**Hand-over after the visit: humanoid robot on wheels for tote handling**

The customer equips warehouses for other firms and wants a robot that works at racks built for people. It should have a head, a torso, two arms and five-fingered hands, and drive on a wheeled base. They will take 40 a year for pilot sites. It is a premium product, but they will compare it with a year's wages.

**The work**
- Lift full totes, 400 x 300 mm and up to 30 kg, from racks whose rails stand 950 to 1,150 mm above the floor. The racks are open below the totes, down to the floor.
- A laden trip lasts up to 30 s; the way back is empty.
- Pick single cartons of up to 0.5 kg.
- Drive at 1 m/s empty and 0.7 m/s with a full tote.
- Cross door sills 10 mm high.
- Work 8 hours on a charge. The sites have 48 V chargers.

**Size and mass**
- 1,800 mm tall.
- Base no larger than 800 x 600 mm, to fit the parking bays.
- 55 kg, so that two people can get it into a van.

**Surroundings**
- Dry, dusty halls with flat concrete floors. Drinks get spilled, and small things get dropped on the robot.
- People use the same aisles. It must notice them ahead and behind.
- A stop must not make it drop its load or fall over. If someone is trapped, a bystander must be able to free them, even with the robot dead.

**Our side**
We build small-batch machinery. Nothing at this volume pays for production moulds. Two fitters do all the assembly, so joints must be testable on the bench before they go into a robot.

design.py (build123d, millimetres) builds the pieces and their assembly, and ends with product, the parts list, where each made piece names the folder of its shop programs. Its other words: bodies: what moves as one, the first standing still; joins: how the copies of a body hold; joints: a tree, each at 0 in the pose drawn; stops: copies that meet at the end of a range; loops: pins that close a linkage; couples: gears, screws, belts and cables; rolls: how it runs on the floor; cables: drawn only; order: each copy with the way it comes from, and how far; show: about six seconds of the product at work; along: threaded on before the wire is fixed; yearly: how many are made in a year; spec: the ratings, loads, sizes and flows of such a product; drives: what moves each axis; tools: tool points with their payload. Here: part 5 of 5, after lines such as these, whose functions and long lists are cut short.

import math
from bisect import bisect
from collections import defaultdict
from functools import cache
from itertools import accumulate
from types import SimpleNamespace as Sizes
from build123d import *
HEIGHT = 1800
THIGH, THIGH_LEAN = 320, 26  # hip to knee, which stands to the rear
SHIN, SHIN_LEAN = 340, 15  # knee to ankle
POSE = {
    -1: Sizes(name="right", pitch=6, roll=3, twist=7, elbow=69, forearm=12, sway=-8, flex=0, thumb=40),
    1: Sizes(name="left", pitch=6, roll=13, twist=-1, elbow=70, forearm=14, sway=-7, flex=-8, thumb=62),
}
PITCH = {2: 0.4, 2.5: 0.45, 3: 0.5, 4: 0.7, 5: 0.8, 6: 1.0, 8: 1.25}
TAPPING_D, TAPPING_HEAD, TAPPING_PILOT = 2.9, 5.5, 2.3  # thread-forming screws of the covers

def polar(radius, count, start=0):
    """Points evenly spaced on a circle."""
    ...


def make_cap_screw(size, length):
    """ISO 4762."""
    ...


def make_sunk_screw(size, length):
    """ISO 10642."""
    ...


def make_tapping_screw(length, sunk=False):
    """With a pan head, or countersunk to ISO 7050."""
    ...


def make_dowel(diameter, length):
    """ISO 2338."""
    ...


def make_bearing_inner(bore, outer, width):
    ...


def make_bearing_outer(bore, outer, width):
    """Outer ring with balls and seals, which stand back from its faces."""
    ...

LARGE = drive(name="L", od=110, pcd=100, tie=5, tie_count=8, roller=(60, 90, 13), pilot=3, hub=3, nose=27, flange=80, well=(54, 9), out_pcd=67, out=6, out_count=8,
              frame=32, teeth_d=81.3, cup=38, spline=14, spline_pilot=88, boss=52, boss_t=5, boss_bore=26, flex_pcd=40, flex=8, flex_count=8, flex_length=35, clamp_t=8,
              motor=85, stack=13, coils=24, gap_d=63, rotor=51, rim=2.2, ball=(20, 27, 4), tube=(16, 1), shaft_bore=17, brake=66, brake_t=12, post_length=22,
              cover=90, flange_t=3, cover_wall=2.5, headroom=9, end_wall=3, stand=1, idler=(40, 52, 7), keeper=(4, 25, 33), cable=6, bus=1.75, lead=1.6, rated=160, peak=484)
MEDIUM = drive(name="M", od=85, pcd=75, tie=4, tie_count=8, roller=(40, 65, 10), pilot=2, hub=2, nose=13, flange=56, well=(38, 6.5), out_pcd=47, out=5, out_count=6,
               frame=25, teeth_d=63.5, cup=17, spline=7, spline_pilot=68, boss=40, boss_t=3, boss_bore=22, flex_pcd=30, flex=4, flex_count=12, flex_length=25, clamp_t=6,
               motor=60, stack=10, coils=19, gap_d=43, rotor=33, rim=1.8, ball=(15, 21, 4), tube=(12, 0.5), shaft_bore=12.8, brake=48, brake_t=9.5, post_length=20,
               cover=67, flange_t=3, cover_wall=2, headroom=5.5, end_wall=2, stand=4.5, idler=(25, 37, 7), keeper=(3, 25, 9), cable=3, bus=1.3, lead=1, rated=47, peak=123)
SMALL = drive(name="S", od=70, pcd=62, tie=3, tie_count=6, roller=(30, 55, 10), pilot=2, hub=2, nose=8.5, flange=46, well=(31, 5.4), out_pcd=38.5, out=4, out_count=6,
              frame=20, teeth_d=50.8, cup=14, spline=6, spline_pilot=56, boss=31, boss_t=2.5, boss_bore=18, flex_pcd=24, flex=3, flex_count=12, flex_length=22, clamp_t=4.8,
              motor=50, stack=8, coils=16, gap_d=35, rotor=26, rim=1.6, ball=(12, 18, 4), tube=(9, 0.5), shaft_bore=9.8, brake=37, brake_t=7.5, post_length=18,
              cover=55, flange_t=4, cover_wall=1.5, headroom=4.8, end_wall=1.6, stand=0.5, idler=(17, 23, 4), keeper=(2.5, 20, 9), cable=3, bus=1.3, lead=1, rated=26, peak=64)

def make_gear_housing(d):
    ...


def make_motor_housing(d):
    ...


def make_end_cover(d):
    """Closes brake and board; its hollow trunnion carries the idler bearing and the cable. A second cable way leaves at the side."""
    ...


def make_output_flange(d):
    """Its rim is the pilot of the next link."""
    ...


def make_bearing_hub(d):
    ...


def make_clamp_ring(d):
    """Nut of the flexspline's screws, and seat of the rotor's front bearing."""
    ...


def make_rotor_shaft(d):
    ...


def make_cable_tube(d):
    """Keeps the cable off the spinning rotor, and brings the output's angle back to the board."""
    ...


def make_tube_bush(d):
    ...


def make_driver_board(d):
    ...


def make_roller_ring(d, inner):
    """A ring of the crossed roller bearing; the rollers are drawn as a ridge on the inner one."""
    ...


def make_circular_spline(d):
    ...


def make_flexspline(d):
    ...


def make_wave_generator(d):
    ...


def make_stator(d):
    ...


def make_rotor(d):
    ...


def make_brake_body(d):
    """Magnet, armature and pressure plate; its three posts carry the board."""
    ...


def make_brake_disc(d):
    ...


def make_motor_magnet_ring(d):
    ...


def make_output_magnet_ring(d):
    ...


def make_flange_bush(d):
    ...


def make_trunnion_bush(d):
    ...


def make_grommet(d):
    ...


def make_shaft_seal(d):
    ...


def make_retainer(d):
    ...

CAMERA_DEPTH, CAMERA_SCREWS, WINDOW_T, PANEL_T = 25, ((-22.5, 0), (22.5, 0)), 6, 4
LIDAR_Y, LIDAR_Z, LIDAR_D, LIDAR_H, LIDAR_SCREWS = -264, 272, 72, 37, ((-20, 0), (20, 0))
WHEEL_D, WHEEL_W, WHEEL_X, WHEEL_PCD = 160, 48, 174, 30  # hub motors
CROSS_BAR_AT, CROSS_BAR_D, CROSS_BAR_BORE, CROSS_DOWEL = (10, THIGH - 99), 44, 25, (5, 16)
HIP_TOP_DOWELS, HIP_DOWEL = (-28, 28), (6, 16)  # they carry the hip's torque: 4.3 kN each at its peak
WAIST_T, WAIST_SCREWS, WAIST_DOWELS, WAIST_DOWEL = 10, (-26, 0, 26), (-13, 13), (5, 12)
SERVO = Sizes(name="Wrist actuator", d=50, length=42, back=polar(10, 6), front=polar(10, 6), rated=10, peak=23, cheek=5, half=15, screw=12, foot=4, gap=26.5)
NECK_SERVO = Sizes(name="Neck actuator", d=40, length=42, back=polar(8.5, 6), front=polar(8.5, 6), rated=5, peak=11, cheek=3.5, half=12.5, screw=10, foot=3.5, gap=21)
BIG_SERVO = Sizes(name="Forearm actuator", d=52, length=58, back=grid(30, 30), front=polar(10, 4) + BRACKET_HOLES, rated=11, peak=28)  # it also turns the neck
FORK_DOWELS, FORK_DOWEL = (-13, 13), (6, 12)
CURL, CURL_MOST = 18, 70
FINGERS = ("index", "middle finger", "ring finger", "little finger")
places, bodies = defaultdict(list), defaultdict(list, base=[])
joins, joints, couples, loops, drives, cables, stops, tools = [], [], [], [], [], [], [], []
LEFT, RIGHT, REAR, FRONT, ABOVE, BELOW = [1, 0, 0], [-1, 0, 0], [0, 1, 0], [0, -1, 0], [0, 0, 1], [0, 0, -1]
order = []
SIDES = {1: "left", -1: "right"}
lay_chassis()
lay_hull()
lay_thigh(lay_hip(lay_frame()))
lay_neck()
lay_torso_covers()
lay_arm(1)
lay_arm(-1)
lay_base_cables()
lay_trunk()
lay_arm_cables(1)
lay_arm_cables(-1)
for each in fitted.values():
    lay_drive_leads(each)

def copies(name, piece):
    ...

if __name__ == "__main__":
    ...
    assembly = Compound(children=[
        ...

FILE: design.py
        *copies("Rotor bearing L outer", make_bearing_outer(*LARGE.ball)),  # Rotor bearing L outer
        *copies("Idler bearing L inner", make_bearing_inner(*LARGE.idler)),  # Idler bearing L inner
        *copies("Idler bearing L outer", make_bearing_outer(*LARGE.idler)),  # Idler bearing L outer
        *copies("Gear housing M", make_gear_housing(MEDIUM)),  # Gear housing M
        *copies("Motor housing M", make_motor_housing(MEDIUM)),  # Motor housing M
        *copies("End cover M", make_end_cover(MEDIUM)),  # End cover M
        *copies("Output flange M", make_output_flange(MEDIUM)),  # Output flange M
        *copies("Bearing hub M", make_bearing_hub(MEDIUM)),  # Bearing hub M
        *copies("Clamp ring M", make_clamp_ring(MEDIUM)),  # Clamp ring M
        *copies("Rotor shaft M", make_rotor_shaft(MEDIUM)),  # Rotor shaft M
        *copies("Retainer M", make_retainer(MEDIUM)),  # Retainer M
        *copies("Cable tube M", make_cable_tube(MEDIUM)),  # Cable tube M
        *copies("Driver board M", make_driver_board(MEDIUM)),  # Driver board M
        *copies("Roller bearing outer M", make_roller_ring(MEDIUM, False)),  # Roller bearing outer M
        *copies("Roller bearing inner M", make_roller_ring(MEDIUM, True)),  # Roller bearing inner M
        *copies("Circular spline M", make_circular_spline(MEDIUM)),  # Circular spline M
        *copies("Flexspline M", make_flexspline(MEDIUM)),  # Flexspline M
        *copies("Wave generator M", make_wave_generator(MEDIUM)),  # Wave generator M
        *copies("Motor stator M", make_stator(MEDIUM)),  # Motor stator M
        *copies("Motor rotor M", make_rotor(MEDIUM)),  # Motor rotor M
        *copies("Brake body M", make_brake_body(MEDIUM)),  # Brake body M
        *copies("Brake disc M", make_brake_disc(MEDIUM)),  # Brake disc M
        *copies("Motor magnet ring M", make_motor_magnet_ring(MEDIUM)),  # Motor magnet ring M
        *copies("Output magnet ring M", make_output_magnet_ring(MEDIUM)),  # Output magnet ring M
        *copies("Shaft seal M", make_shaft_seal(MEDIUM)),  # Shaft seal M
        *copies("Flange bush M", make_flange_bush(MEDIUM)),  # Flange bush M
        *copies("Tube bush M", make_tube_bush(MEDIUM)),  # Tube bush M
        *copies("Trunnion bush M", make_trunnion_bush(MEDIUM)),  # Trunnion bush M
        *copies("Grommet M", make_grommet(MEDIUM)),  # Grommet M
        *copies("Rotor bearing M inner", make_bearing_inner(*MEDIUM.ball)),  # Rotor bearing M inner
        *copies("Rotor bearing M outer", make_bearing_outer(*MEDIUM.ball)),  # Rotor bearing M outer
        *copies("Idler bearing M inner", make_bearing_inner(*MEDIUM.idler)),  # Idler bearing M inner
        *copies("Idler bearing M outer", make_bearing_outer(*MEDIUM.idler)),  # Idler bearing M outer
        *copies("Gear housing S", make_gear_housing(SMALL)),  # Gear housing S
        *copies("Motor housing S", make_motor_housing(SMALL)),  # Motor housing S
        *copies("End cover S", make_end_cover(SMALL)),  # End cover S
        *copies("Output flange S", make_output_flange(SMALL)),  # Output flange S
        *copies("Bearing hub S", make_bearing_hub(SMALL)),  # Bearing hub S
        *copies("Clamp ring S", make_clamp_ring(SMALL)),  # Clamp ring S
        *copies("Rotor shaft S", make_rotor_shaft(SMALL)),  # Rotor shaft S
        *copies("Retainer S", make_retainer(SMALL)),  # Retainer S
        *copies("Cable tube S", make_cable_tube(SMALL)),  # Cable tube S
        *copies("Driver board S", make_driver_board(SMALL)),  # Driver board S
        *copies("Roller bearing outer S", make_roller_ring(SMALL, False)),  # Roller bearing outer S
        *copies("Roller bearing inner S", make_roller_ring(SMALL, True)),  # Roller bearing inner S
        *copies("Circular spline S", make_circular_spline(SMALL)),  # Circular spline S
        *copies("Flexspline S", make_flexspline(SMALL)),  # Flexspline S
        *copies("Wave generator S", make_wave_generator(SMALL)),  # Wave generator S
        *copies("Motor stator S", make_stator(SMALL)),  # Motor stator S
        *copies("Motor rotor S", make_rotor(SMALL)),  # Motor rotor S
        *copies("Brake body S", make_brake_body(SMALL)),  # Brake body S
        *copies("Brake disc S", make_brake_disc(SMALL)),  # Brake disc S
        *copies("Motor magnet ring S", make_motor_magnet_ring(SMALL)),  # Motor magnet ring S
        *copies("Output magnet ring S", make_output_magnet_ring(SMALL)),  # Output magnet ring S
        *copies("Shaft seal S", make_shaft_seal(SMALL)),  # Shaft seal S
        *copies("Flange bush S", make_flange_bush(SMALL)),  # Flange bush S
        *copies("Tube bush S", make_tube_bush(SMALL)),  # Tube bush S
        *copies("Trunnion bush S", make_trunnion_bush(SMALL)),  # Trunnion bush S
        *copies("Grommet S", make_grommet(SMALL)),  # Grommet S
        *copies("Rotor bearing S inner", make_bearing_inner(*SMALL.ball)),  # Rotor bearing S inner
        *copies("Rotor bearing S outer", make_bearing_outer(*SMALL.ball)),  # Rotor bearing S outer
        *copies("Idler bearing S inner", make_bearing_inner(*SMALL.idler)),  # Idler bearing S inner
        *copies("Idler bearing S outer", make_bearing_outer(*SMALL.idler)),  # Idler bearing S outer
        *copies("Cap screw M2.5x18", make_cap_screw(2.5, 18)),  # Cap screw M2.5x18
        *copies("Cap screw M2.5x20", make_cap_screw(2.5, 20)),  # Cap screw M2.5x20
        *copies("Cap screw M2.5x22", make_cap_screw(2.5, 22)),  # Cap screw M2.5x22
        *copies("Cap screw M3x6", make_cap_screw(3, 6)),  # Cap screw M3x6
        *copies("Cap screw M3x8", make_cap_screw(3, 8)),  # Cap screw M3x8
        *copies("Cap screw M3x10", make_cap_screw(3, 10)),  # Cap screw M3x10
        *copies("Cap screw M3x14", make_cap_screw(3, 14)),  # Cap screw M3x14
        *copies("Cap screw M3x16", make_cap_screw(3, 16)),  # Cap screw M3x16
        *copies("Cap screw M3x20", make_cap_screw(3, 20)),  # Cap screw M3x20
        *copies("Cap screw M3x22", make_cap_screw(3, 22)),  # Cap screw M3x22
        *copies("Cap screw M3x25", make_cap_screw(3, 25)),  # Cap screw M3x25
        *copies("Cap screw M3x55", make_cap_screw(3, 55)),  # Cap screw M3x55
        *copies("Cap screw M3x65", make_cap_screw(3, 65)),  # Cap screw M3x65
        *copies("Cap screw M4x6", make_cap_screw(4, 6)),  # Cap screw M4x6
        *copies("Cap screw M4x8", make_cap_screw(4, 8)),  # Cap screw M4x8
        *copies("Cap screw M4x12", make_cap_screw(4, 12)),  # Cap screw M4x12
        *copies("Cap screw M4x14", make_cap_screw(4, 14)),  # Cap screw M4x14
        *copies("Cap screw M4x16", make_cap_screw(4, 16)),  # Cap screw M4x16
        *copies("Cap screw M4x25", make_cap_screw(4, 25)),  # Cap screw M4x25
        *copies("Cap screw M4x60", make_cap_screw(4, 60)),  # Cap screw M4x60
        *copies("Cap screw M4x70", make_cap_screw(4, 70)),  # Cap screw M4x70
        *copies("Cap screw M5x12", make_cap_screw(5, 12)),  # Cap screw M5x12
        *copies("Cap screw M5x16", make_cap_screw(5, 16)),  # Cap screw M5x16
        *copies("Cap screw M5x20", make_cap_screw(5, 20)),  # Cap screw M5x20
        *copies("Cap screw M5x25", make_cap_screw(5, 25)),  # Cap screw M5x25
        *copies("Cap screw M5x100", make_cap_screw(5, 100)),  # Cap screw M5x100
        *copies("Cap screw M6x8", make_cap_screw(6, 8)),  # Cap screw M6x8
        *copies("Cap screw M6x16", make_cap_screw(6, 16)),  # Cap screw M6x16
        *copies("Cap screw M6x20", make_cap_screw(6, 20)),  # Cap screw M6x20
        *copies("Cap screw M6x25", make_cap_screw(6, 25)),  # Cap screw M6x25
        *copies("Cap screw M8x35", make_cap_screw(8, 35)),  # Cap screw M8x35
        *copies("Cap screw M8x55", make_cap_screw(8, 55)),  # Cap screw M8x55
        *copies("Sunk screw M3x8", make_sunk_screw(3, 8)),  # Sunk screw M3x8
        *copies("Sunk screw M3x10", make_sunk_screw(3, 10)),  # Sunk screw M3x10
        *copies("Sunk screw M3x12", make_sunk_screw(3, 12)),  # Sunk screw M3x12
        *copies("Sunk screw M4x10", make_sunk_screw(4, 10)),  # Sunk screw M4x10
        *copies("Sunk screw M4x12", make_sunk_screw(4, 12)),  # Sunk screw M4x12
        *copies("Sunk screw M5x16", make_sunk_screw(5, 16)),  # Sunk screw M5x16
        *copies("Tapping screw 2.9x9.5", make_tapping_screw(9.5)),  # Tapping screw 2.9x9.5
        *copies("Tapping screw 2.9x13", make_tapping_screw(13)),  # Tapping screw 2.9x13
        *copies("Sunk tapping screw 2.9x9.5", make_tapping_screw(9.5, sunk=True)),  # Sunk tapping screw 2.9x9.5
        *copies("Dowel 5x12", make_dowel(*WAIST_DOWEL)),  # Dowel 5x12
        *copies("Dowel 5x16", make_dowel(*CROSS_DOWEL)),  # Dowel 5x16
        *copies("Dowel 6x12", make_dowel(*FORK_DOWEL)),  # Dowel 6x12
        *copies("Dowel 6x16", make_dowel(*HIP_DOWEL)),  # Dowel 6x16
    ])

AL6061, AL7075 = "aluminium 6061-T6", "aluminium 7075-T6"
BLACK_ANODISED, ALUMINIUM = "black anodised", "aluminium"
WHITE, DARK, BLACK = "#e4e4e2 paint", "#2c3036 paint", "#1b1c1e plastic"


def made(folder, material, finish, **more):
    return {"folder": folder, "material": material, "finish": finish, **more}


def bought(name, material, finish, grams, **more):
    return {"bought": name, "material": material, "finish": finish, "grams": grams, **more}


def thread(size, points, z0, z1, male=False, pitch=None):
    """Threads of a bought unit, along its z."""
    return [{"male": male, "d": size, "pitch": pitch or PITCH[size], "from": [*p, z0], "to": [*p, z1]} for p in points]


ARM_JOINTS = dict(pitch="shoulder pitch", roll="shoulder roll", twist="upper arm turn", elbow="elbow", forearm="forearm turn", sway="wrist sway", flex="wrist flex", thumb="thumb swing")


def both_arms(**angles):
    return {f"{pose.name} {ARM_JOINTS[joint]}": angle - getattr(pose, joint) for pose in POSE.values() for joint, angle in angles.items()}

def grip(curl):
    return {f"{name} {finger}": curl for name in SIDES.values() for finger in FINGERS} | {f"{name} thumb": min(curl, -6) for name in SIDES.values()}


def posture(shin, thigh, arms, curl, waist=0, turn=0, nod=0):
    """Every axis at once. The shin leans back and the thigh forward by their angles, under an upright torso."""
    leg = {"ankle": SHIN_LEAN - shin, "knee": shin + thigh - SHIN_LEAN - THIGH_LEAN, "hip": THIGH_LEAN - thigh}
    return leg | {"waist": waist, "neck turn": turn, "neck nod": nod} | both_arms(**arms) | grip(curl)


CARRY = dict(pitch=18, roll=0, twist=20, elbow=75, forearm=-90, sway=8, flex=4, thumb=3)  # forearms and palm pads level under a tote, the thumbs laid flat
REACH = CARRY | dict(pitch=24, elbow=64, flex=0)
READY = CARRY | dict(pitch=0, roll=12, twist=0, elbow=85, sway=0, flex=-6)


product = {
    "name": "Wheeled humanoid robot",
    "yearly": 40,
    "pieces": {
        "Floor plate": made("floor_plate", AL6061, ALUMINIUM),
        "Castor beam": made("castor_beam", AL6061, ALUMINIUM),
        "Castor hub": bought("double omni wheel 125 x 42, with polyurethane rollers and two ball bearings on a sleeve for M8, 100 kg", "steel", "steel", 60),
        "Castor wheel": bought("double omni wheel 125 x 42, with polyurethane rollers and two ball bearings on a sleeve for M8, 100 kg", "PA6-GF30 and polyurethane", "dark grey plastic", 290),
        "Wheel carrier left": made("wheel_carrier_left", AL6061, ALUMINIUM),
        "Wheel carrier right": made("wheel_carrier_right", AL6061, ALUMINIUM),
        "Rocker axle": made("rocker_axle", AL7075, "grey anodised"),
        "Rocker bush": bought("flanged polymer plain bush 16 x 18 x 9, flange 24", "POM", "dark grey plastic", 1),
        "Axle washer": bought("washer ISO 7094 M6, 6.6 x 22 x 2", "zinc steel", "zinc steel", 5.4),
        "Hub motor stator": bought("hub servo motor 160 mm, 48 V 200 W, 7 N m, with encoder, parking brake and rubber tyre", "steel and copper", "steel", 1000, threads=thread(5, polar(WHEEL_PCD / 2, 4, 45), 0, 9)),
        "Hub motor wheel": bought("hub servo motor 160 mm, 48 V 200 W, 7 N m, with encoder, parking brake and rubber tyre", "aluminium, magnets and rubber", "black rubber", 900),
        "Battery": bought("lithium battery pack 48 V 30 Ah, with BMS, thermistor, 30 A fuse, two more outlets fused at 3 A and a lifting strap", "lithium cells in a plastic case", "blue plastic", 7200),
        "Contactor": bought("DC contactor 48 V 100 A, coil 24 V, with mirror contact", "plastic and copper", "black plastic", 170),
        "Precharge relay": bought("precharge module 48 V, 20 A relay and 3.3 ohm 50 W resistor, with 0.3 s time-out and coil output", "aluminium, potted", "aluminium", 65),
        "Safety relay": bought("two-channel emergency stop relay 24 V, with monitored reset, feedback loop and outputs delayed 1.5 s", "plastic and FR4", "yellow plastic", 190),
        "Base computer": bought("single-board computer in a case, 24 V 12 W, USB 3, CAN, RS-485, single-pair Ethernet and digital inputs", "aluminium and FR4", "dark grey", 130),
        "Converter": bought("DC-DC converter 48 V to 24 V, 150 W, current-limited", "aluminium, potted", "aluminium", 220),
        "Wheel driver": bought("two-channel hub servo driver 48 V 15 A, CAN, with brake outputs and a brake release input", "aluminium and FR4", "black anodised", 260),
        "Base board": made("base_board", "FR4", "green"),
        "Chest board": made("chest_board", "FR4", "green"),
        "Spacer": bought("spacer sleeve 3.2 x 6 x 8, nylon", "PA6", "white plastic", 0.2),
        "Hull nose": made("hull_nose", "resin", WHITE),
        "Hull tail": made("hull_tail", "resin", WHITE),
        "Hull corner A": made("hull_corner_a", "resin", WHITE),
        "Hull corner B": made("hull_corner_b", "resin", WHITE),
        "Battery hatch": made("battery_hatch", "resin", WHITE),
        "Skirt A": made("skirt_a", "PETG", BLACK),
        "Skirt B": made("skirt_b", "PETG", BLACK),
        "Light guide": made("light_guide", "acrylic", "#d8fbff plastic"),
        "Light strip": bought("side-emitting LED strip 24 V 4 W, 440 long", "flexible circuit in silicone", "white plastic", 4),
        "Side panel": made("side_panel", "ABS", WHITE),
        "Side badge": made("side_badge", "ABS", WHITE),
        "Deck": made("deck", "ABS", WHITE),
        "Trough": made("trough", "resin", WHITE),
        "Well liner": made("well_liner", "PETG", BLACK),
        "Depth camera": bought("stereo depth camera 90 x 25 x 25, USB 5 V 2 W", "aluminium and glass", "dark grey", 72, threads=thread(3, CAMERA_SCREWS, 0, 7)),
        "Base window": made("base_window", "acrylic", "#101216 plastic"),
        "Chest window": made("chest_window", "acrylic", "#101216 plastic"),
        "Lidar": bought("2D lidar 360 degrees, 30 m, 24 V 3 W, RS-485", "plastic and glass", "black plastic", 170, threads=thread(3, LIDAR_SCREWS, 0, 8)),
        "Rear lidar": bought("2D lidar 38 x 38 x 35, 12 m, USB 5 V 1 W", "plastic and glass", "black plastic", 47),
        "Lidar guard": made("lidar_guard", "aluminium 5052-H32", "black paint"),
        "Sonar": bought("ultrasonic sensor M16, 24 V, CAN", "plastic", "dark grey plastic", 9, threads=thread(16, [(0, 0)], 0, -24, True, 1)),
        "Contact edge": bought("safety contact edge 20 x 20, 460 long, 15 mm overtravel, two NC channels, 24 V 1 A", "rubber EPDM", "black rubber", 120),
        "Main switch": bought("key switch 22 mm, off - on - start with spring return, 48 V 3 A", "plastic and brass", "black plastic", 35, threads=thread(22, [(0, 0)], 0, -28, True, 1)),
        "Charging socket": bought("panel charging socket 22 mm, 3 poles, 58 V 15 A", "plastic and brass", "black plastic", 25, threads=thread(22, [(0, 0)], 0, -24, True, 1)),
        "Stop button": bought("emergency stop button 22 mm, two NC contacts, 24 V 3 A", "plastic and brass", "red plastic", 45, threads=thread(22, [(0, 0)], 0, -34, True, 1)),
        "Release button": bought("momentary push button 16 mm, flush, one NO contact, 60 V 3 A", "plastic and brass", "yellow plastic", 9, threads=thread(16, [(0, 0)], 0, -22, True, 1)),
        "Panel nut M16": bought("panel nut M16 x 1, nylon", "PA6", "black plastic", 1, threads=thread(16, [(0, 0)], 0, -4, False, 1)),
        "Panel nut M22": bought("panel nut M22 x 1, nylon", "PA6", "black plastic", 1.2, threads=thread(22, [(0, 0)], 0, -4, False, 1)),
        "Ankle drive cheek": made("ankle_drive_cheek", AL7075, BLACK_ANODISED),
        "Ankle idler cheek": made("ankle_idler_cheek", AL7075, BLACK_ANODISED),
        "Shin drive plate": made("shin_drive_plate", AL7075, BLACK_ANODISED),
        "Shin saddle plate": made("shin_saddle_plate", AL7075, BLACK_ANODISED),
        "Thigh drive plate": made("thigh_drive_plate", AL7075, BLACK_ANODISED),
        "Thigh idler plate": made("thigh_idler_plate", AL7075, BLACK_ANODISED),
        "Hip drive cheek": made("hip_drive_cheek", AL7075, BLACK_ANODISED),
        "Hip saddle cheek": made("hip_saddle_cheek", AL7075, BLACK_ANODISED),
        "Cross bar": made("cross_bar", AL6061, BLACK_ANODISED),
        "Hip top": made("hip_top", AL7075, BLACK_ANODISED),
        "Shin cover left": made("shin_cover_left", "PETG", WHITE),
        "Shin cover right": made("shin_cover_right", "PETG", WHITE),
        "Cable duct": made("cable_duct", "PA12", BLACK),
        "Joint ring": made("joint_ring", "ABS", BLACK),
        "Hip ring": made("hip_ring", "ABS", BLACK),
        "Thigh cover left": made("thigh_cover_left", "resin", WHITE),
        "Thigh cover right": made("thigh_cover_right", "resin", WHITE),
        "Thigh liner left": made("thigh_liner_left", "resin", WHITE),
        "Thigh liner right": made("thigh_liner_right", "resin", WHITE),
        "Thigh cap": made("thigh_cap", "resin", "#454e58 paint"),
        "Hip cover front": made("hip_cover_front", "PA12", WHITE),
        "Hip cover rear": made("hip_cover_rear", "PA12", WHITE),
        "Waist ring": made("waist_ring", "PA12", DARK),
        "Waist plate": made("waist_plate", AL7075, BLACK_ANODISED),
        "Front plate": made("front_plate", AL7075, BLACK_ANODISED),
        "Back plate": made("back_plate", AL7075, BLACK_ANODISED),
        "Side web": made("side_web", "aluminium 5052-H32", ALUMINIUM),
        "Shoulder plate": made("shoulder_plate", AL7075, BLACK_ANODISED),
        "Neck deck": made("neck_deck", AL6061, BLACK_ANODISED),
        "Computer": bought("embedded AI computer with fan, 24 V 60 W, four CAN, single-pair Ethernet, USB 3, audio and Wi-Fi", "aluminium and FR4", "dark grey", 700),
        "Fan": bought("fan 40 x 10, 24 V 1 W", "plastic", "black plastic", 14),
        "Speaker": bought("speaker 40 mm, 8 ohm 2 W", "steel and plastic", "black", 9),
        "Chest panel": made("chest_panel", "resin", WHITE),
        "Chest left": made("chest_left", "resin", WHITE),
        "Chest right": made("chest_right", "resin", WHITE),
        "Belly": made("belly", "resin", WHITE),
        "Upper back": made("upper_back", "resin", WHITE),
        "Lower back": made("lower_back", "resin", WHITE),
        "Shoulder blade left": made("shoulder_blade_left", "resin", WHITE),
        "Shoulder blade right": made("shoulder_blade_right", "resin", WHITE),
        "Shoulder ring": made("shoulder_ring", "ABS", BLACK),
        "Wrist actuator case": bought("servo actuator 50 x 42, strain wave 100 to 1, 10 N m, 48 V, hollow, with driver, two encoders and pin brake with a release input", "aluminium, steel and copper", "black anodised", 235, threads=thread(3, SERVO.back, 0, 8)),
        "Wrist actuator output": bought("servo actuator 50 x 42, strain wave 100 to 1, 10 N m, 48 V, hollow, with driver, two encoders and pin brake with a release input", "steel and aluminium", "steel", 45, threads=thread(3, SERVO.front, SERVO.length, SERVO.length - 8)),
        "Neck actuator case": bought("servo actuator 40 x 42, strain wave 100 to 1, 5 N m, 48 V, hollow, with driver, two encoders and pin brake with a release input", "aluminium, steel and copper", "black anodised", 170, threads=thread(3, NECK_SERVO.back, 0, 8)),
        "Neck actuator output": bought("servo actuator 40 x 42, strain wave 100 to 1, 5 N m, 48 V, hollow, with driver, two encoders and pin brake with a release input", "steel and aluminium", "steel", 30, threads=thread(3, NECK_SERVO.front, NECK_SERVO.length, NECK_SERVO.length - 8)),
        "Forearm actuator case": bought("servo actuator 52 x 58, strain wave 100 to 1, 11 N m, 48 V, hollow, with driver, two encoders and pin brake with a release input", "aluminium, steel and copper", "black anodised", 315, threads=thread(3, BIG_SERVO.back, 0, 8)),
        "Forearm actuator output": bought("servo actuator 52 x 58, strain wave 100 to 1, 11 N m, 48 V, hollow, with driver, two encoders and pin brake with a release input", "steel and aluminium", "steel", 50, threads=thread(3, BIG_SERVO.front, BIG_SERVO.length, BIG_SERVO.length - 8)),
        "Actuator bracket": made("actuator_bracket", "alloy steel 42CrMo4", "blackened steel"),
        "Tapped actuator bracket": made("tapped_actuator_bracket", "alloy steel 42CrMo4", "blackened steel"),
        "Neck bracket": made("neck_bracket", "alloy steel 42CrMo4", "blackened steel"),
        "Tapped neck bracket": made("tapped_neck_bracket", "alloy steel 42CrMo4", "blackened steel"),
        "Bracket bush": bought("cable bush 6 x 7 x 5, nylon", "PA6", "black plastic", 0.1),
        "Head carrier": made("head_carrier", "aluminium 5052-H32", ALUMINIUM),
        "Eye board": made("eye_board", "FR4", "black"),
        "Skull": made("skull", "resin", WHITE),
        "Face shell": made("face_shell", "resin", WHITE),
        "Visor": made("visor", "PC", "#0c0d0f plastic"),
        "Eye left": made("eye_left", "resin", "#ffffff plastic"),
        "Eye right": made("eye_right", "resin", "#ffffff plastic"),
        "Ear disc": made("ear_disc", "resin", DARK),
        "Shoulder bracket": made("shoulder_bracket", AL7075, BLACK_ANODISED),
        "Yoke": made("yoke", AL7075, BLACK_ANODISED),
        "Elbow fork": made("elbow_fork", AL7075, BLACK_ANODISED),
        "Forearm bracket": made("forearm_bracket", AL7075, BLACK_ANODISED),
        "Yoke plate": made("yoke_plate", AL7075, BLACK_ANODISED),
        "Fork plate": made("fork_plate", AL7075, BLACK_ANODISED),
        "Forearm tube": made("forearm_tube", AL7075, BLACK_ANODISED),
        "Forearm sleeve": made("forearm_sleeve", AL6061, BLACK_ANODISED),
        "Tube bearing inner": bought("thin section ball bearing 30 x 42 x 7, sealed", "bearing steel", "ground steel", 9),
        "Tube bearing outer": bought("thin section ball bearing 30 x 42 x 7, sealed", "bearing steel", "ground steel", 16),
        "Shoulder cover front": made("shoulder_cover_front", "PA12", WHITE),
        "Shoulder cover rear": made("shoulder_cover_rear", "PA12", WHITE),
        "Yoke cover front": made("yoke_cover_front", "PA12", WHITE),
        "Yoke cover rear": made("yoke_cover_rear", "PA12", WHITE),
        "Upper arm cover front": made("upper_arm_cover_front", "PA12", WHITE),
        "Upper arm cover rear": made("upper_arm_cover_rear", "PA12", WHITE),
        "Forearm cover front": made("forearm_cover_front", "PA12", WHITE),
        "Forearm cover rear": made("forearm_cover_rear", "PA12", WHITE),
        "Cuff": made("cuff", "PA12", BLACK),
        "Hand back left": made("hand_back_left", "PA12", BLACK),
        "Palm left": made("palm_left", "PA12", BLACK),
        "Hand back right": made("hand_back_right", "PA12", BLACK),
        "Palm right": made("palm_right", "PA12", BLACK),
        "Palm pad": made("palm_pad", "rubber NBR", "black rubber"),
        "Hand controller": bought("six-channel DC motor controller module, 48 V in, 24 V 0.5 A a channel, CAN", "FR4", "green", 5),
        "Finger motor": bought("micro worm gear motor 12 mm, 24 V, 0.5 N m, with encoder and square bore", "steel and brass", "steel", 20),
        "Finger motor hub": bought("micro worm gear motor 12 mm, 24 V, 0.5 N m, with encoder and square bore", "brass", "brass", 2),
        "Finger key": bought("square nylon bar 4 x 4, cut 18 long", "PA6", "white plastic", 0.3),  # breaks to free a trapped hand
        "Finger anchor": made("finger_anchor", "PA12", BLACK),
        "Thumb base": made("thumb_base", "PA12", BLACK),
        "Near segment long": made("near_segment_long", "PA12", BLACK),
        "Far segment long": made("far_segment_long", "PA12", BLACK),
        "Finger link long": made("finger_link_long", "stainless steel 304", "stainless steel"),
        "Near segment short": made("near_segment_short", "PA12", BLACK),
        "Far segment short": made("far_segment_short", "PA12", BLACK),
        "Finger link short": made("finger_link_short", "stainless steel 304", "stainless steel"),
        "Hinge pin 2x12": bought("solid hinge pin 2 x 12, knurled at one end", "stainless steel", "stainless steel", 0.3),
        "Hinge pin 2x18": bought("solid hinge pin 2 x 18, knurled at one end", "stainless steel", "stainless steel", 0.44),
        "Gear housing L": made("gear_housing_l", AL6061, BLACK_ANODISED),
        "Motor housing L": made("motor_housing_l", AL6061, BLACK_ANODISED),
        "End cover L": made("end_cover_l", AL7075, BLACK_ANODISED),
        "Output flange L": made("output_flange_l", AL7075, BLACK_ANODISED),
        "Bearing hub L": made("bearing_hub_l", AL7075, ALUMINIUM),
        "Clamp ring L": made("clamp_ring_l", "alloy steel 42CrMo4", "steel"),
        "Rotor shaft L": made("rotor_shaft_l", AL7075, ALUMINIUM),
        "Cable tube L": made("cable_tube_l", "stainless steel 304", "stainless steel"),
        "Driver board L": made("driver_board_l", "FR4", "green"),
        "Roller bearing outer L": bought("crossed roller bearing 60 x 90 x 13, sealed", "bearing steel", "ground steel", 170),
        "Roller bearing inner L": bought("crossed roller bearing 60 x 90 x 13, sealed", "bearing steel", "ground steel", 130),
        "Circular spline L": bought("strain wave reducer, high-torque cup component set 32, hollow, 160 to 1, 178 N m", "cast iron", "grey steel", 445),
        "Flexspline L": bought("strain wave reducer, high-torque cup component set 32, hollow, 160 to 1, 178 N m", "alloy steel", "bright steel", 125),
        "Wave generator L": bought("strain wave reducer, high-torque cup component set 32, hollow, 160 to 1, 178 N m", "bearing steel", "bright steel", 267),
        "Motor stator L": bought("frameless torque motor 85 x 13, bore 51, 1.4 N m, 48 V", "laminated silicon steel, copper", "copper", 335),
        "Motor rotor L": bought("frameless torque motor 85 x 13, bore 51, 1.4 N m, 48 V", "steel ring with neodymium magnets", "nickel", 120),
        "Brake body L": bought("slim spring-applied brake 3 N m, 48 V, bore 20", "steel", "zinc steel", 230),
        "Brake disc L": bought("slim spring-applied brake 3 N m, 48 V, bore 20", "steel with friction linings", "dark grey", 45),
        "Motor magnet ring L": bought("absolute encoder magnet ring 37, bore 20", "steel and ferrite", "dark grey", 11),
        "Output magnet ring L": bought("absolute encoder magnet ring 26, bore 16", "steel and ferrite", "dark grey", 3),
        "Shaft seal L": bought("shaft seal 80 x 86 x 3, NBR", "rubber NBR", "black rubber", 4),
        "Flange bush L": bought("cable bush 14 x 18 x 9, nylon", "PA6", "white plastic", 1),
        "Tube bush L": bought("thin-wall polymer plain bush 16 x 17 x 2", "POM", "dark grey plastic", 0.07),
        "Grommet L": bought("sleeve grommet for a 6 mm cable, EPDM", "rubber EPDM", "black rubber", 0.1),
        "Rotor bearing L inner": bought("thin section ball bearing 20 x 27 x 4, sealed", "bearing steel", "ground steel", 2.2),
        "Rotor bearing L outer": bought("thin section ball bearing 20 x 27 x 4, sealed", "bearing steel", "ground steel", 3.7),
        "Idler bearing L inner": bought("thin section ball bearing 40 x 52 x 7, sealed", "bearing steel", "ground steel", 12),
        "Idler bearing L outer": bought("thin section ball bearing 40 x 52 x 7, sealed", "bearing steel", "ground steel", 21),
        "Gear housing M": made("gear_housing_m", AL6061, BLACK_ANODISED),
        "Motor housing M": made("motor_housing_m", AL6061, BLACK_ANODISED),
        "End cover M": made("end_cover_m", AL7075, BLACK_ANODISED),
        "Output flange M": made("output_flange_m", AL7075, BLACK_ANODISED),
        "Bearing hub M": made("bearing_hub_m", AL7075, ALUMINIUM),
        "Clamp ring M": made("clamp_ring_m", "alloy steel 42CrMo4", "steel"),
        "Rotor shaft M": made("rotor_shaft_m", AL7075, ALUMINIUM),
        "Retainer M": made("retainer_m", AL7075, BLACK_ANODISED),
        "Cable tube M": made("cable_tube_m", "stainless steel 304", "stainless steel"),
        "Driver board M": made("driver_board_m", "FR4", "green"),
        "Roller bearing outer M": bought("crossed roller bearing 40 x 65 x 10, sealed", "bearing steel", "ground steel", 93),
        "Roller bearing inner M": bought("crossed roller bearing 40 x 65 x 10, sealed", "bearing steel", "ground steel", 67),
        "Circular spline M": bought("strain wave reducer, short cup component set 25, hollow, 160 to 1, 47 N m", "cast iron", "grey steel", 130),
        "Flexspline M": bought("strain wave reducer, short cup component set 25, hollow, 160 to 1, 47 N m", "alloy steel", "bright steel", 40),
        "Wave generator M": bought("strain wave reducer, short cup component set 25, hollow, 160 to 1, 47 N m", "bearing steel", "bright steel", 70),
        "Motor stator M": bought("frameless torque motor 60 x 10, bore 33, 0.5 N m, 48 V", "laminated silicon steel, copper", "copper", 140),
        "Motor rotor M": bought("frameless torque motor 60 x 10, bore 33, 0.5 N m, 48 V", "steel ring with neodymium magnets", "nickel", 54),
        "Brake body M": bought("slim spring-applied brake 1 N m, 48 V, bore 15", "steel", "zinc steel", 95),
        "Brake disc M": bought("slim spring-applied brake 1 N m, 48 V, bore 15", "steel with friction linings", "dark grey", 18),
        "Motor magnet ring M": bought("absolute encoder magnet ring 33, bore 15", "steel and ferrite", "dark grey", 9),
        "Output magnet ring M": bought("absolute encoder magnet ring 22, bore 12", "steel and ferrite", "dark grey", 2.5),
        "Shaft seal M": bought("shaft seal 56 x 62 x 3, NBR", "rubber NBR", "black rubber", 3),
        "Flange bush M": bought("cable bush 11 x 14 x 6.5, nylon", "PA6", "white plastic", 0.5),
        "Tube bush M": bought("thin-wall polymer plain bush 12 x 13 x 2", "POM", "dark grey plastic", 0.05),
        "Trunnion bush M": bought("cable bush 18 x 21 x 13.5, nylon", "PA6", "white plastic", 1.4),
        "Grommet M": bought("sleeve grommet for a 3 mm cable, EPDM", "rubber EPDM", "black rubber", 0.1),
        "Rotor bearing M inner": bought("thin section ball bearing 15 x 21 x 4, sealed", "bearing steel", "ground steel", 1.3),
        "Rotor bearing M outer": bought("thin section ball bearing 15 x 21 x 4, sealed", "bearing steel", "ground steel", 2.3),
        "Idler bearing M inner": bought("thin section ball bearing 25 x 37 x 7, sealed", "bearing steel", "ground steel", 8),
        "Idler bearing M outer": bought("thin section ball bearing 25 x 37 x 7, sealed", "bearing steel", "ground steel", 14),
        "Gear housing S": made("gear_housing_s", AL6061, BLACK_ANODISED),
        "Motor housing S": made("motor_housing_s", AL6061, BLACK_ANODISED),
        "End cover S": made("end_cover_s", AL7075, BLACK_ANODISED),
        "Output flange S": made("output_flange_s", AL7075, BLACK_ANODISED),
        "Bearing hub S": made("bearing_hub_s", AL7075, ALUMINIUM),
        "Clamp ring S": made("clamp_ring_s", "alloy steel 42CrMo4", "steel"),
        "Rotor shaft S": made("rotor_shaft_s", AL7075, ALUMINIUM),
        "Retainer S": made("retainer_s", AL7075, BLACK_ANODISED),
        "Cable tube S": made("cable_tube_s", "stainless steel 304", "stainless steel"),
        "Driver board S": made("driver_board_s", "FR4", "green"),
        "Roller bearing outer S": bought("crossed roller bearing 30 x 55 x 10, sealed", "bearing steel", "ground steel", 70),
        "Roller bearing inner S": bought("crossed roller bearing 30 x 55 x 10, sealed", "bearing steel", "ground steel", 50),
        "Circular spline S": bought("strain wave reducer, short cup component set 20, hollow, 160 to 1, 28 N m", "cast iron", "grey steel", 72),
        "Flexspline S": bought("strain wave reducer, short cup component set 20, hollow, 160 to 1, 28 N m", "alloy steel", "bright steel", 22),
        "Wave generator S": bought("strain wave reducer, short cup component set 20, hollow, 160 to 1, 28 N m", "bearing steel", "bright steel", 36),
        "Motor stator S": bought("frameless torque motor 50 x 8, bore 26, 0.25 N m, 48 V", "laminated silicon steel, copper", "copper", 85),
        "Motor rotor S": bought("frameless torque motor 50 x 8, bore 26, 0.25 N m, 48 V", "steel ring with neodymium magnets", "nickel", 33),
        "Brake body S": bought("slim spring-applied brake 0.5 N m, 48 V, bore 12", "steel", "zinc steel", 45),
        "Brake disc S": bought("slim spring-applied brake 0.5 N m, 48 V, bore 12", "steel with friction linings", "dark grey", 9),
        "Motor magnet ring S": bought("absolute encoder magnet ring 30, bore 12", "steel and ferrite", "dark grey", 7),
        "Output magnet ring S": bought("absolute encoder magnet ring 19, bore 9", "steel and ferrite", "dark grey", 2),
        "Shaft seal S": bought("shaft seal 46 x 52 x 3, NBR", "rubber NBR", "black rubber", 2),
        "Flange bush S": bought("cable bush 8 x 11 x 5.4, nylon", "PA6", "white plastic", 0.3),
        "Tube bush S": bought("thin-wall polymer plain bush 9 x 10 x 2", "POM", "dark grey plastic", 0.04),
        "Trunnion bush S": bought("cable bush 10 x 13 x 6.1, nylon", "PA6", "white plastic", 0.4),
        "Grommet S": bought("sleeve grommet for a 3 mm cable, EPDM", "rubber EPDM", "black rubber", 0.1),
        "Rotor bearing S inner": bought("thin section ball bearing 12 x 18 x 4, sealed", "bearing steel", "ground steel", 1.1),
        "Rotor bearing S outer": bought("thin section ball bearing 12 x 18 x 4, sealed", "bearing steel", "ground steel", 2),
        "Idler bearing S inner": bought("thin section ball bearing 17 x 23 x 4, sealed", "bearing steel", "ground steel", 1.5),
        "Idler bearing S outer": bought("thin section ball bearing 17 x 23 x 4, sealed", "bearing steel", "ground steel", 2.5),
        "Cap screw M2.5x18": {"bought": "ISO4762 M2.5x18"},
        "Cap screw M2.5x20": {"bought": "ISO4762 M2.5x20"},
        "Cap screw M2.5x22": {"bought": "ISO4762 M2.5x22"},
        "Cap screw M3x6": {"bought": "ISO4762 M3x6"},
        "Cap screw M3x8": {"bought": "ISO4762 M3x8"},
        "Cap screw M3x10": {"bought": "ISO4762 M3x10"},
        "Cap screw M3x14": {"bought": "ISO4762 M3x14"},
        "Cap screw M3x16": {"bought": "ISO4762 M3x16"},
        "Cap screw M3x20": {"bought": "ISO4762 M3x20"},
        "Cap screw M3x22": {"bought": "ISO4762 M3x22"},
        "Cap screw M3x25": {"bought": "ISO4762 M3x25"},
        "Cap screw M3x55": {"bought": "ISO4762 M3x55"},
        "Cap screw M3x65": {"bought": "ISO4762 M3x65"},
        "Cap screw M4x6": {"bought": "ISO4762 M4x6"},
        "Cap screw M4x8": {"bought": "ISO4762 M4x8"},
        "Cap screw M4x12": {"bought": "ISO4762 M4x12"},
        "Cap screw M4x14": {"bought": "ISO4762 M4x14"},
        "Cap screw M4x16": {"bought": "ISO4762 M4x16"},
        "Cap screw M4x25": {"bought": "ISO4762 M4x25"},
        "Cap screw M4x60": {"bought": "ISO4762 M4x60"},
        "Cap screw M4x70": {"bought": "ISO4762 M4x70"},
        "Cap screw M5x12": {"bought": "ISO4762 M5x12"},
        "Cap screw M5x16": {"bought": "ISO4762 M5x16"},
        "Cap screw M5x20": {"bought": "ISO4762 M5x20"},
        "Cap screw M5x25": {"bought": "ISO4762 M5x25"},
        "Cap screw M5x100": {"bought": "ISO4762 M5x100"},
        "Cap screw M6x8": {"bought": "ISO4762 M6x8"},
        "Cap screw M6x16": {"bought": "ISO4762 M6x16"},
        "Cap screw M6x20": {"bought": "ISO4762 M6x20"},
        "Cap screw M6x25": {"bought": "ISO4762 M6x25"},
        "Cap screw M8x35": {"bought": "ISO4762 M8x35"},
        "Cap screw M8x55": {"bought": "ISO4762 M8x55"},
        "Sunk screw M3x8": {"bought": "ISO10642 M3x8"},
        "Sunk screw M3x10": {"bought": "ISO10642 M3x10"},
        "Sunk screw M3x12": {"bought": "ISO10642 M3x12"},
        "Sunk screw M4x10": {"bought": "ISO10642 M4x10"},
        "Sunk screw M4x12": {"bought": "ISO10642 M4x12"},
        "Sunk screw M5x16": {"bought": "ISO10642 M5x16"},
        "Tapping screw 2.9x9.5": {"bought": "TAPPING 2.9x9.5"},
        "Tapping screw 2.9x13": {"bought": "TAPPING 2.9x13"},
        "Sunk tapping screw 2.9x9.5": bought("countersunk tapping screw ISO 7050 2.9 x 9.5, white head", "steel", "white paint", 0.4, threads=thread(TAPPING_D, [(0, 0)], -1.3, -9.5, True, -1.1)),
        "Dowel 5x12": {"bought": "ISO2338 5x12"},
        "Dowel 5x16": {"bought": "ISO2338 5x16"},
        "Dowel 6x12": {"bought": "ISO2338 6x12"},
        "Dowel 6x16": {"bought": "ISO2338 6x16"},
    },
    "bodies": bodies,
    "joins": joins,
    "joints": joints,
    "stops": stops,
    "loops": loops,
    "couples": couples,
    "drives": drives,
    # Load chart, which the computer keeps from the joints' angles and currents. Ankle, knee and hip move together; run alone to their ends, they would tip the robot.
    #   Standing, wheels braked: the robot's weight holds 1.5 times the load's moment about the front castors. Upright, that is 30 kg in both hands up to 310 mm
    #   from the waist's axis, 15 kg up to 510, and 10 kg at full reach; with the hips back it reaches further.
    #   Driving: the wheels turn only while the common centre of mass lies 160 to 240 mm behind the front castors' axle, and 200 or more for a sill of 10 mm.
    #   With 30 kg the shin leans back 45 degrees for this, and the thigh forward 16: the wheels then keep 340 N and skid at 1.6 m/s2, and the robot would tip at 2.4.
    #   Top speed is 1.2 m/s empty, 1 with 15 kg, 0.8 with 30 kg, and 0.15 backward.
    #   Arms: a full tote is lifted and carried against the chest, two thirds of it on the forearms and one third on the palm pads; the fingers stand ahead of it and bear nothing.
    #   That asks 48 N m of each shoulder, 34 of the elbow and 3 of the wrist. 15 kg on a palm pad alone is a lift of seconds at a standstill; with the palm upright, a hand takes 5 kg.
    "tools": tools,
    "rolls": {"along": FRONT, "wheels": [[body, copy] for body, own in bodies.items() for copy in own if copy.startswith(("Hub motor wheel", "Castor wheel"))]},
    # Switching on: the battery's 3 A outlet feeds the converter through the key switch. Turning the key on to "start" resets the safety relay, which closes the first contactor;
    #   the precharge module then fills the drives' capacitors through 3.3 ohm, and closes the second contactor at 90 % of the battery's voltage, or gives up after 0.3 s.
    #   All drivers at idle take 13 W, so the bus reaches 98 %; it would pass 90 % with up to 63 W.
    # Stopping: two separate loops run through the stop button, down the trunk and through the tail's contact edge to the safety relay, which also watches both contactors' mirror contacts.
    #   It tells the base computer at once, and all drives ramp to rest under power, the wheels at 1 m/s2; 1.5 s later it opens both contactors, whatever the computers do.
    #   Then the brakes of wheels, leg, waist, neck and all fourteen arm joints fall in, and the fingers' worms lock. Nothing starts again until the button is pulled and the key turned.
    # Freeing a person, or a dead robot: the battery's third outlet, or a charger in the socket, feeds a release rail (48 V, 3 A fuse) past key, contactors and main fuse.
    #   Four buttons pass it on for as long as they are held: the one in the tail to the wheels' brakes, those on the back to the brakes of leg, waist and neck, and to all seven of each arm.
    #   On each driver board a circuit of its own lifts the brake, blocks the bridge and shorts the motor's phases, without the controller. The bought actuators only lift their pin brakes,
    #   so hand and head are held meanwhile, and the body is steadied while the leg sinks.
    # 48 V: battery (30 Ah, 30 A fuse) through both contactors and the base board (XT60) to the wheel driver (15 A fuse) and the trunk (15 A fuse).
    #   The trunk (d 6) has two power cores of 1.5 mm2, and fourteen thin ones: 24 V and its return twice each, CAN, the two stop loops, the release rail, the leg's release,
    #   and an Ethernet pair, which leaves it at each end for a plug of its own on the computer there.
    #   The trunk is plugged to the boards of ankle, knee and hip (phases 6 A, 18 A peak) in turn, which the Ethernet pair passes by, and runs through the waist's bore to the chest board.
    #   From there four chains (6.3 A fuses; d 3, two cores of 0.5 mm2, CAN and a release core) feed the waist, the neck's two actuators, and each arm: pitch and roll (phases 3 A, 7 A peak),
    #   upper arm and elbow (2 A, 5 A peak), forearm, wrists and hand controller. The computer holds the joints' speed so that each chain stays under its fuse.
    #   In each joint the driver board drives the motor and the brake (0.3 A to lift, 0.1 A held), and reads both encoder rings and the bus voltage.
    #   Each finger motor has a six-core lead to the hand controller: two for the motor (0.5 A), four for its encoder.
    # 24 V: converter (6 A) through the base board to base computer, safety relay and coils, lidar, sonars and light strips (1.8 A, 3 A fuse), and up the trunk (4 A fuse)
    #   through the chest board to the computer (2.5 A), and to fan and eye board (0.2 A, 1 A fuse).
    # 5 V: each depth camera (0.4 A) has a USB cable of its own, the base's to the base computer, those of chest and head to the computer, whose amplifier drives the speaker.
    #   The base computer also reads the front lidar (RS-485), the rear one (USB, 0.2 A), sonars and wheel driver (CAN), and talks to the computer over the Ethernet pair.
    "cables": cables,
    "order": order,
    "show": [
        {"move": {"roll": 400, **posture(SHIN_LEAN, THIGH_LEAN, READY, -CURL, nod=12)}, "seconds": 1.2},
        {"move": {"roll": 400, **posture(50, 36, REACH, -CURL, nod=12)}, "seconds": 1.3},
        {"move": {"roll": 400, **posture(45, 16, CARRY, 22)}, "seconds": 1.1},
        {"move": {"roll": 280, **posture(45, 16, CARRY, 22, turn=60)}, "seconds": 0.9},
        {"move": {"roll": 280, **posture(30, 18, CARRY, 22, waist=85)}, "seconds": 1.2},
        {"move": {"roll": 280, **posture(38, 30, REACH, -CURL, waist=85, nod=12)}, "seconds": 0.8},
    ],
    "spec": {"size": [None, None, HEIGHT], "grams": 55000, "volts": 48, "run_hours": 8},
}
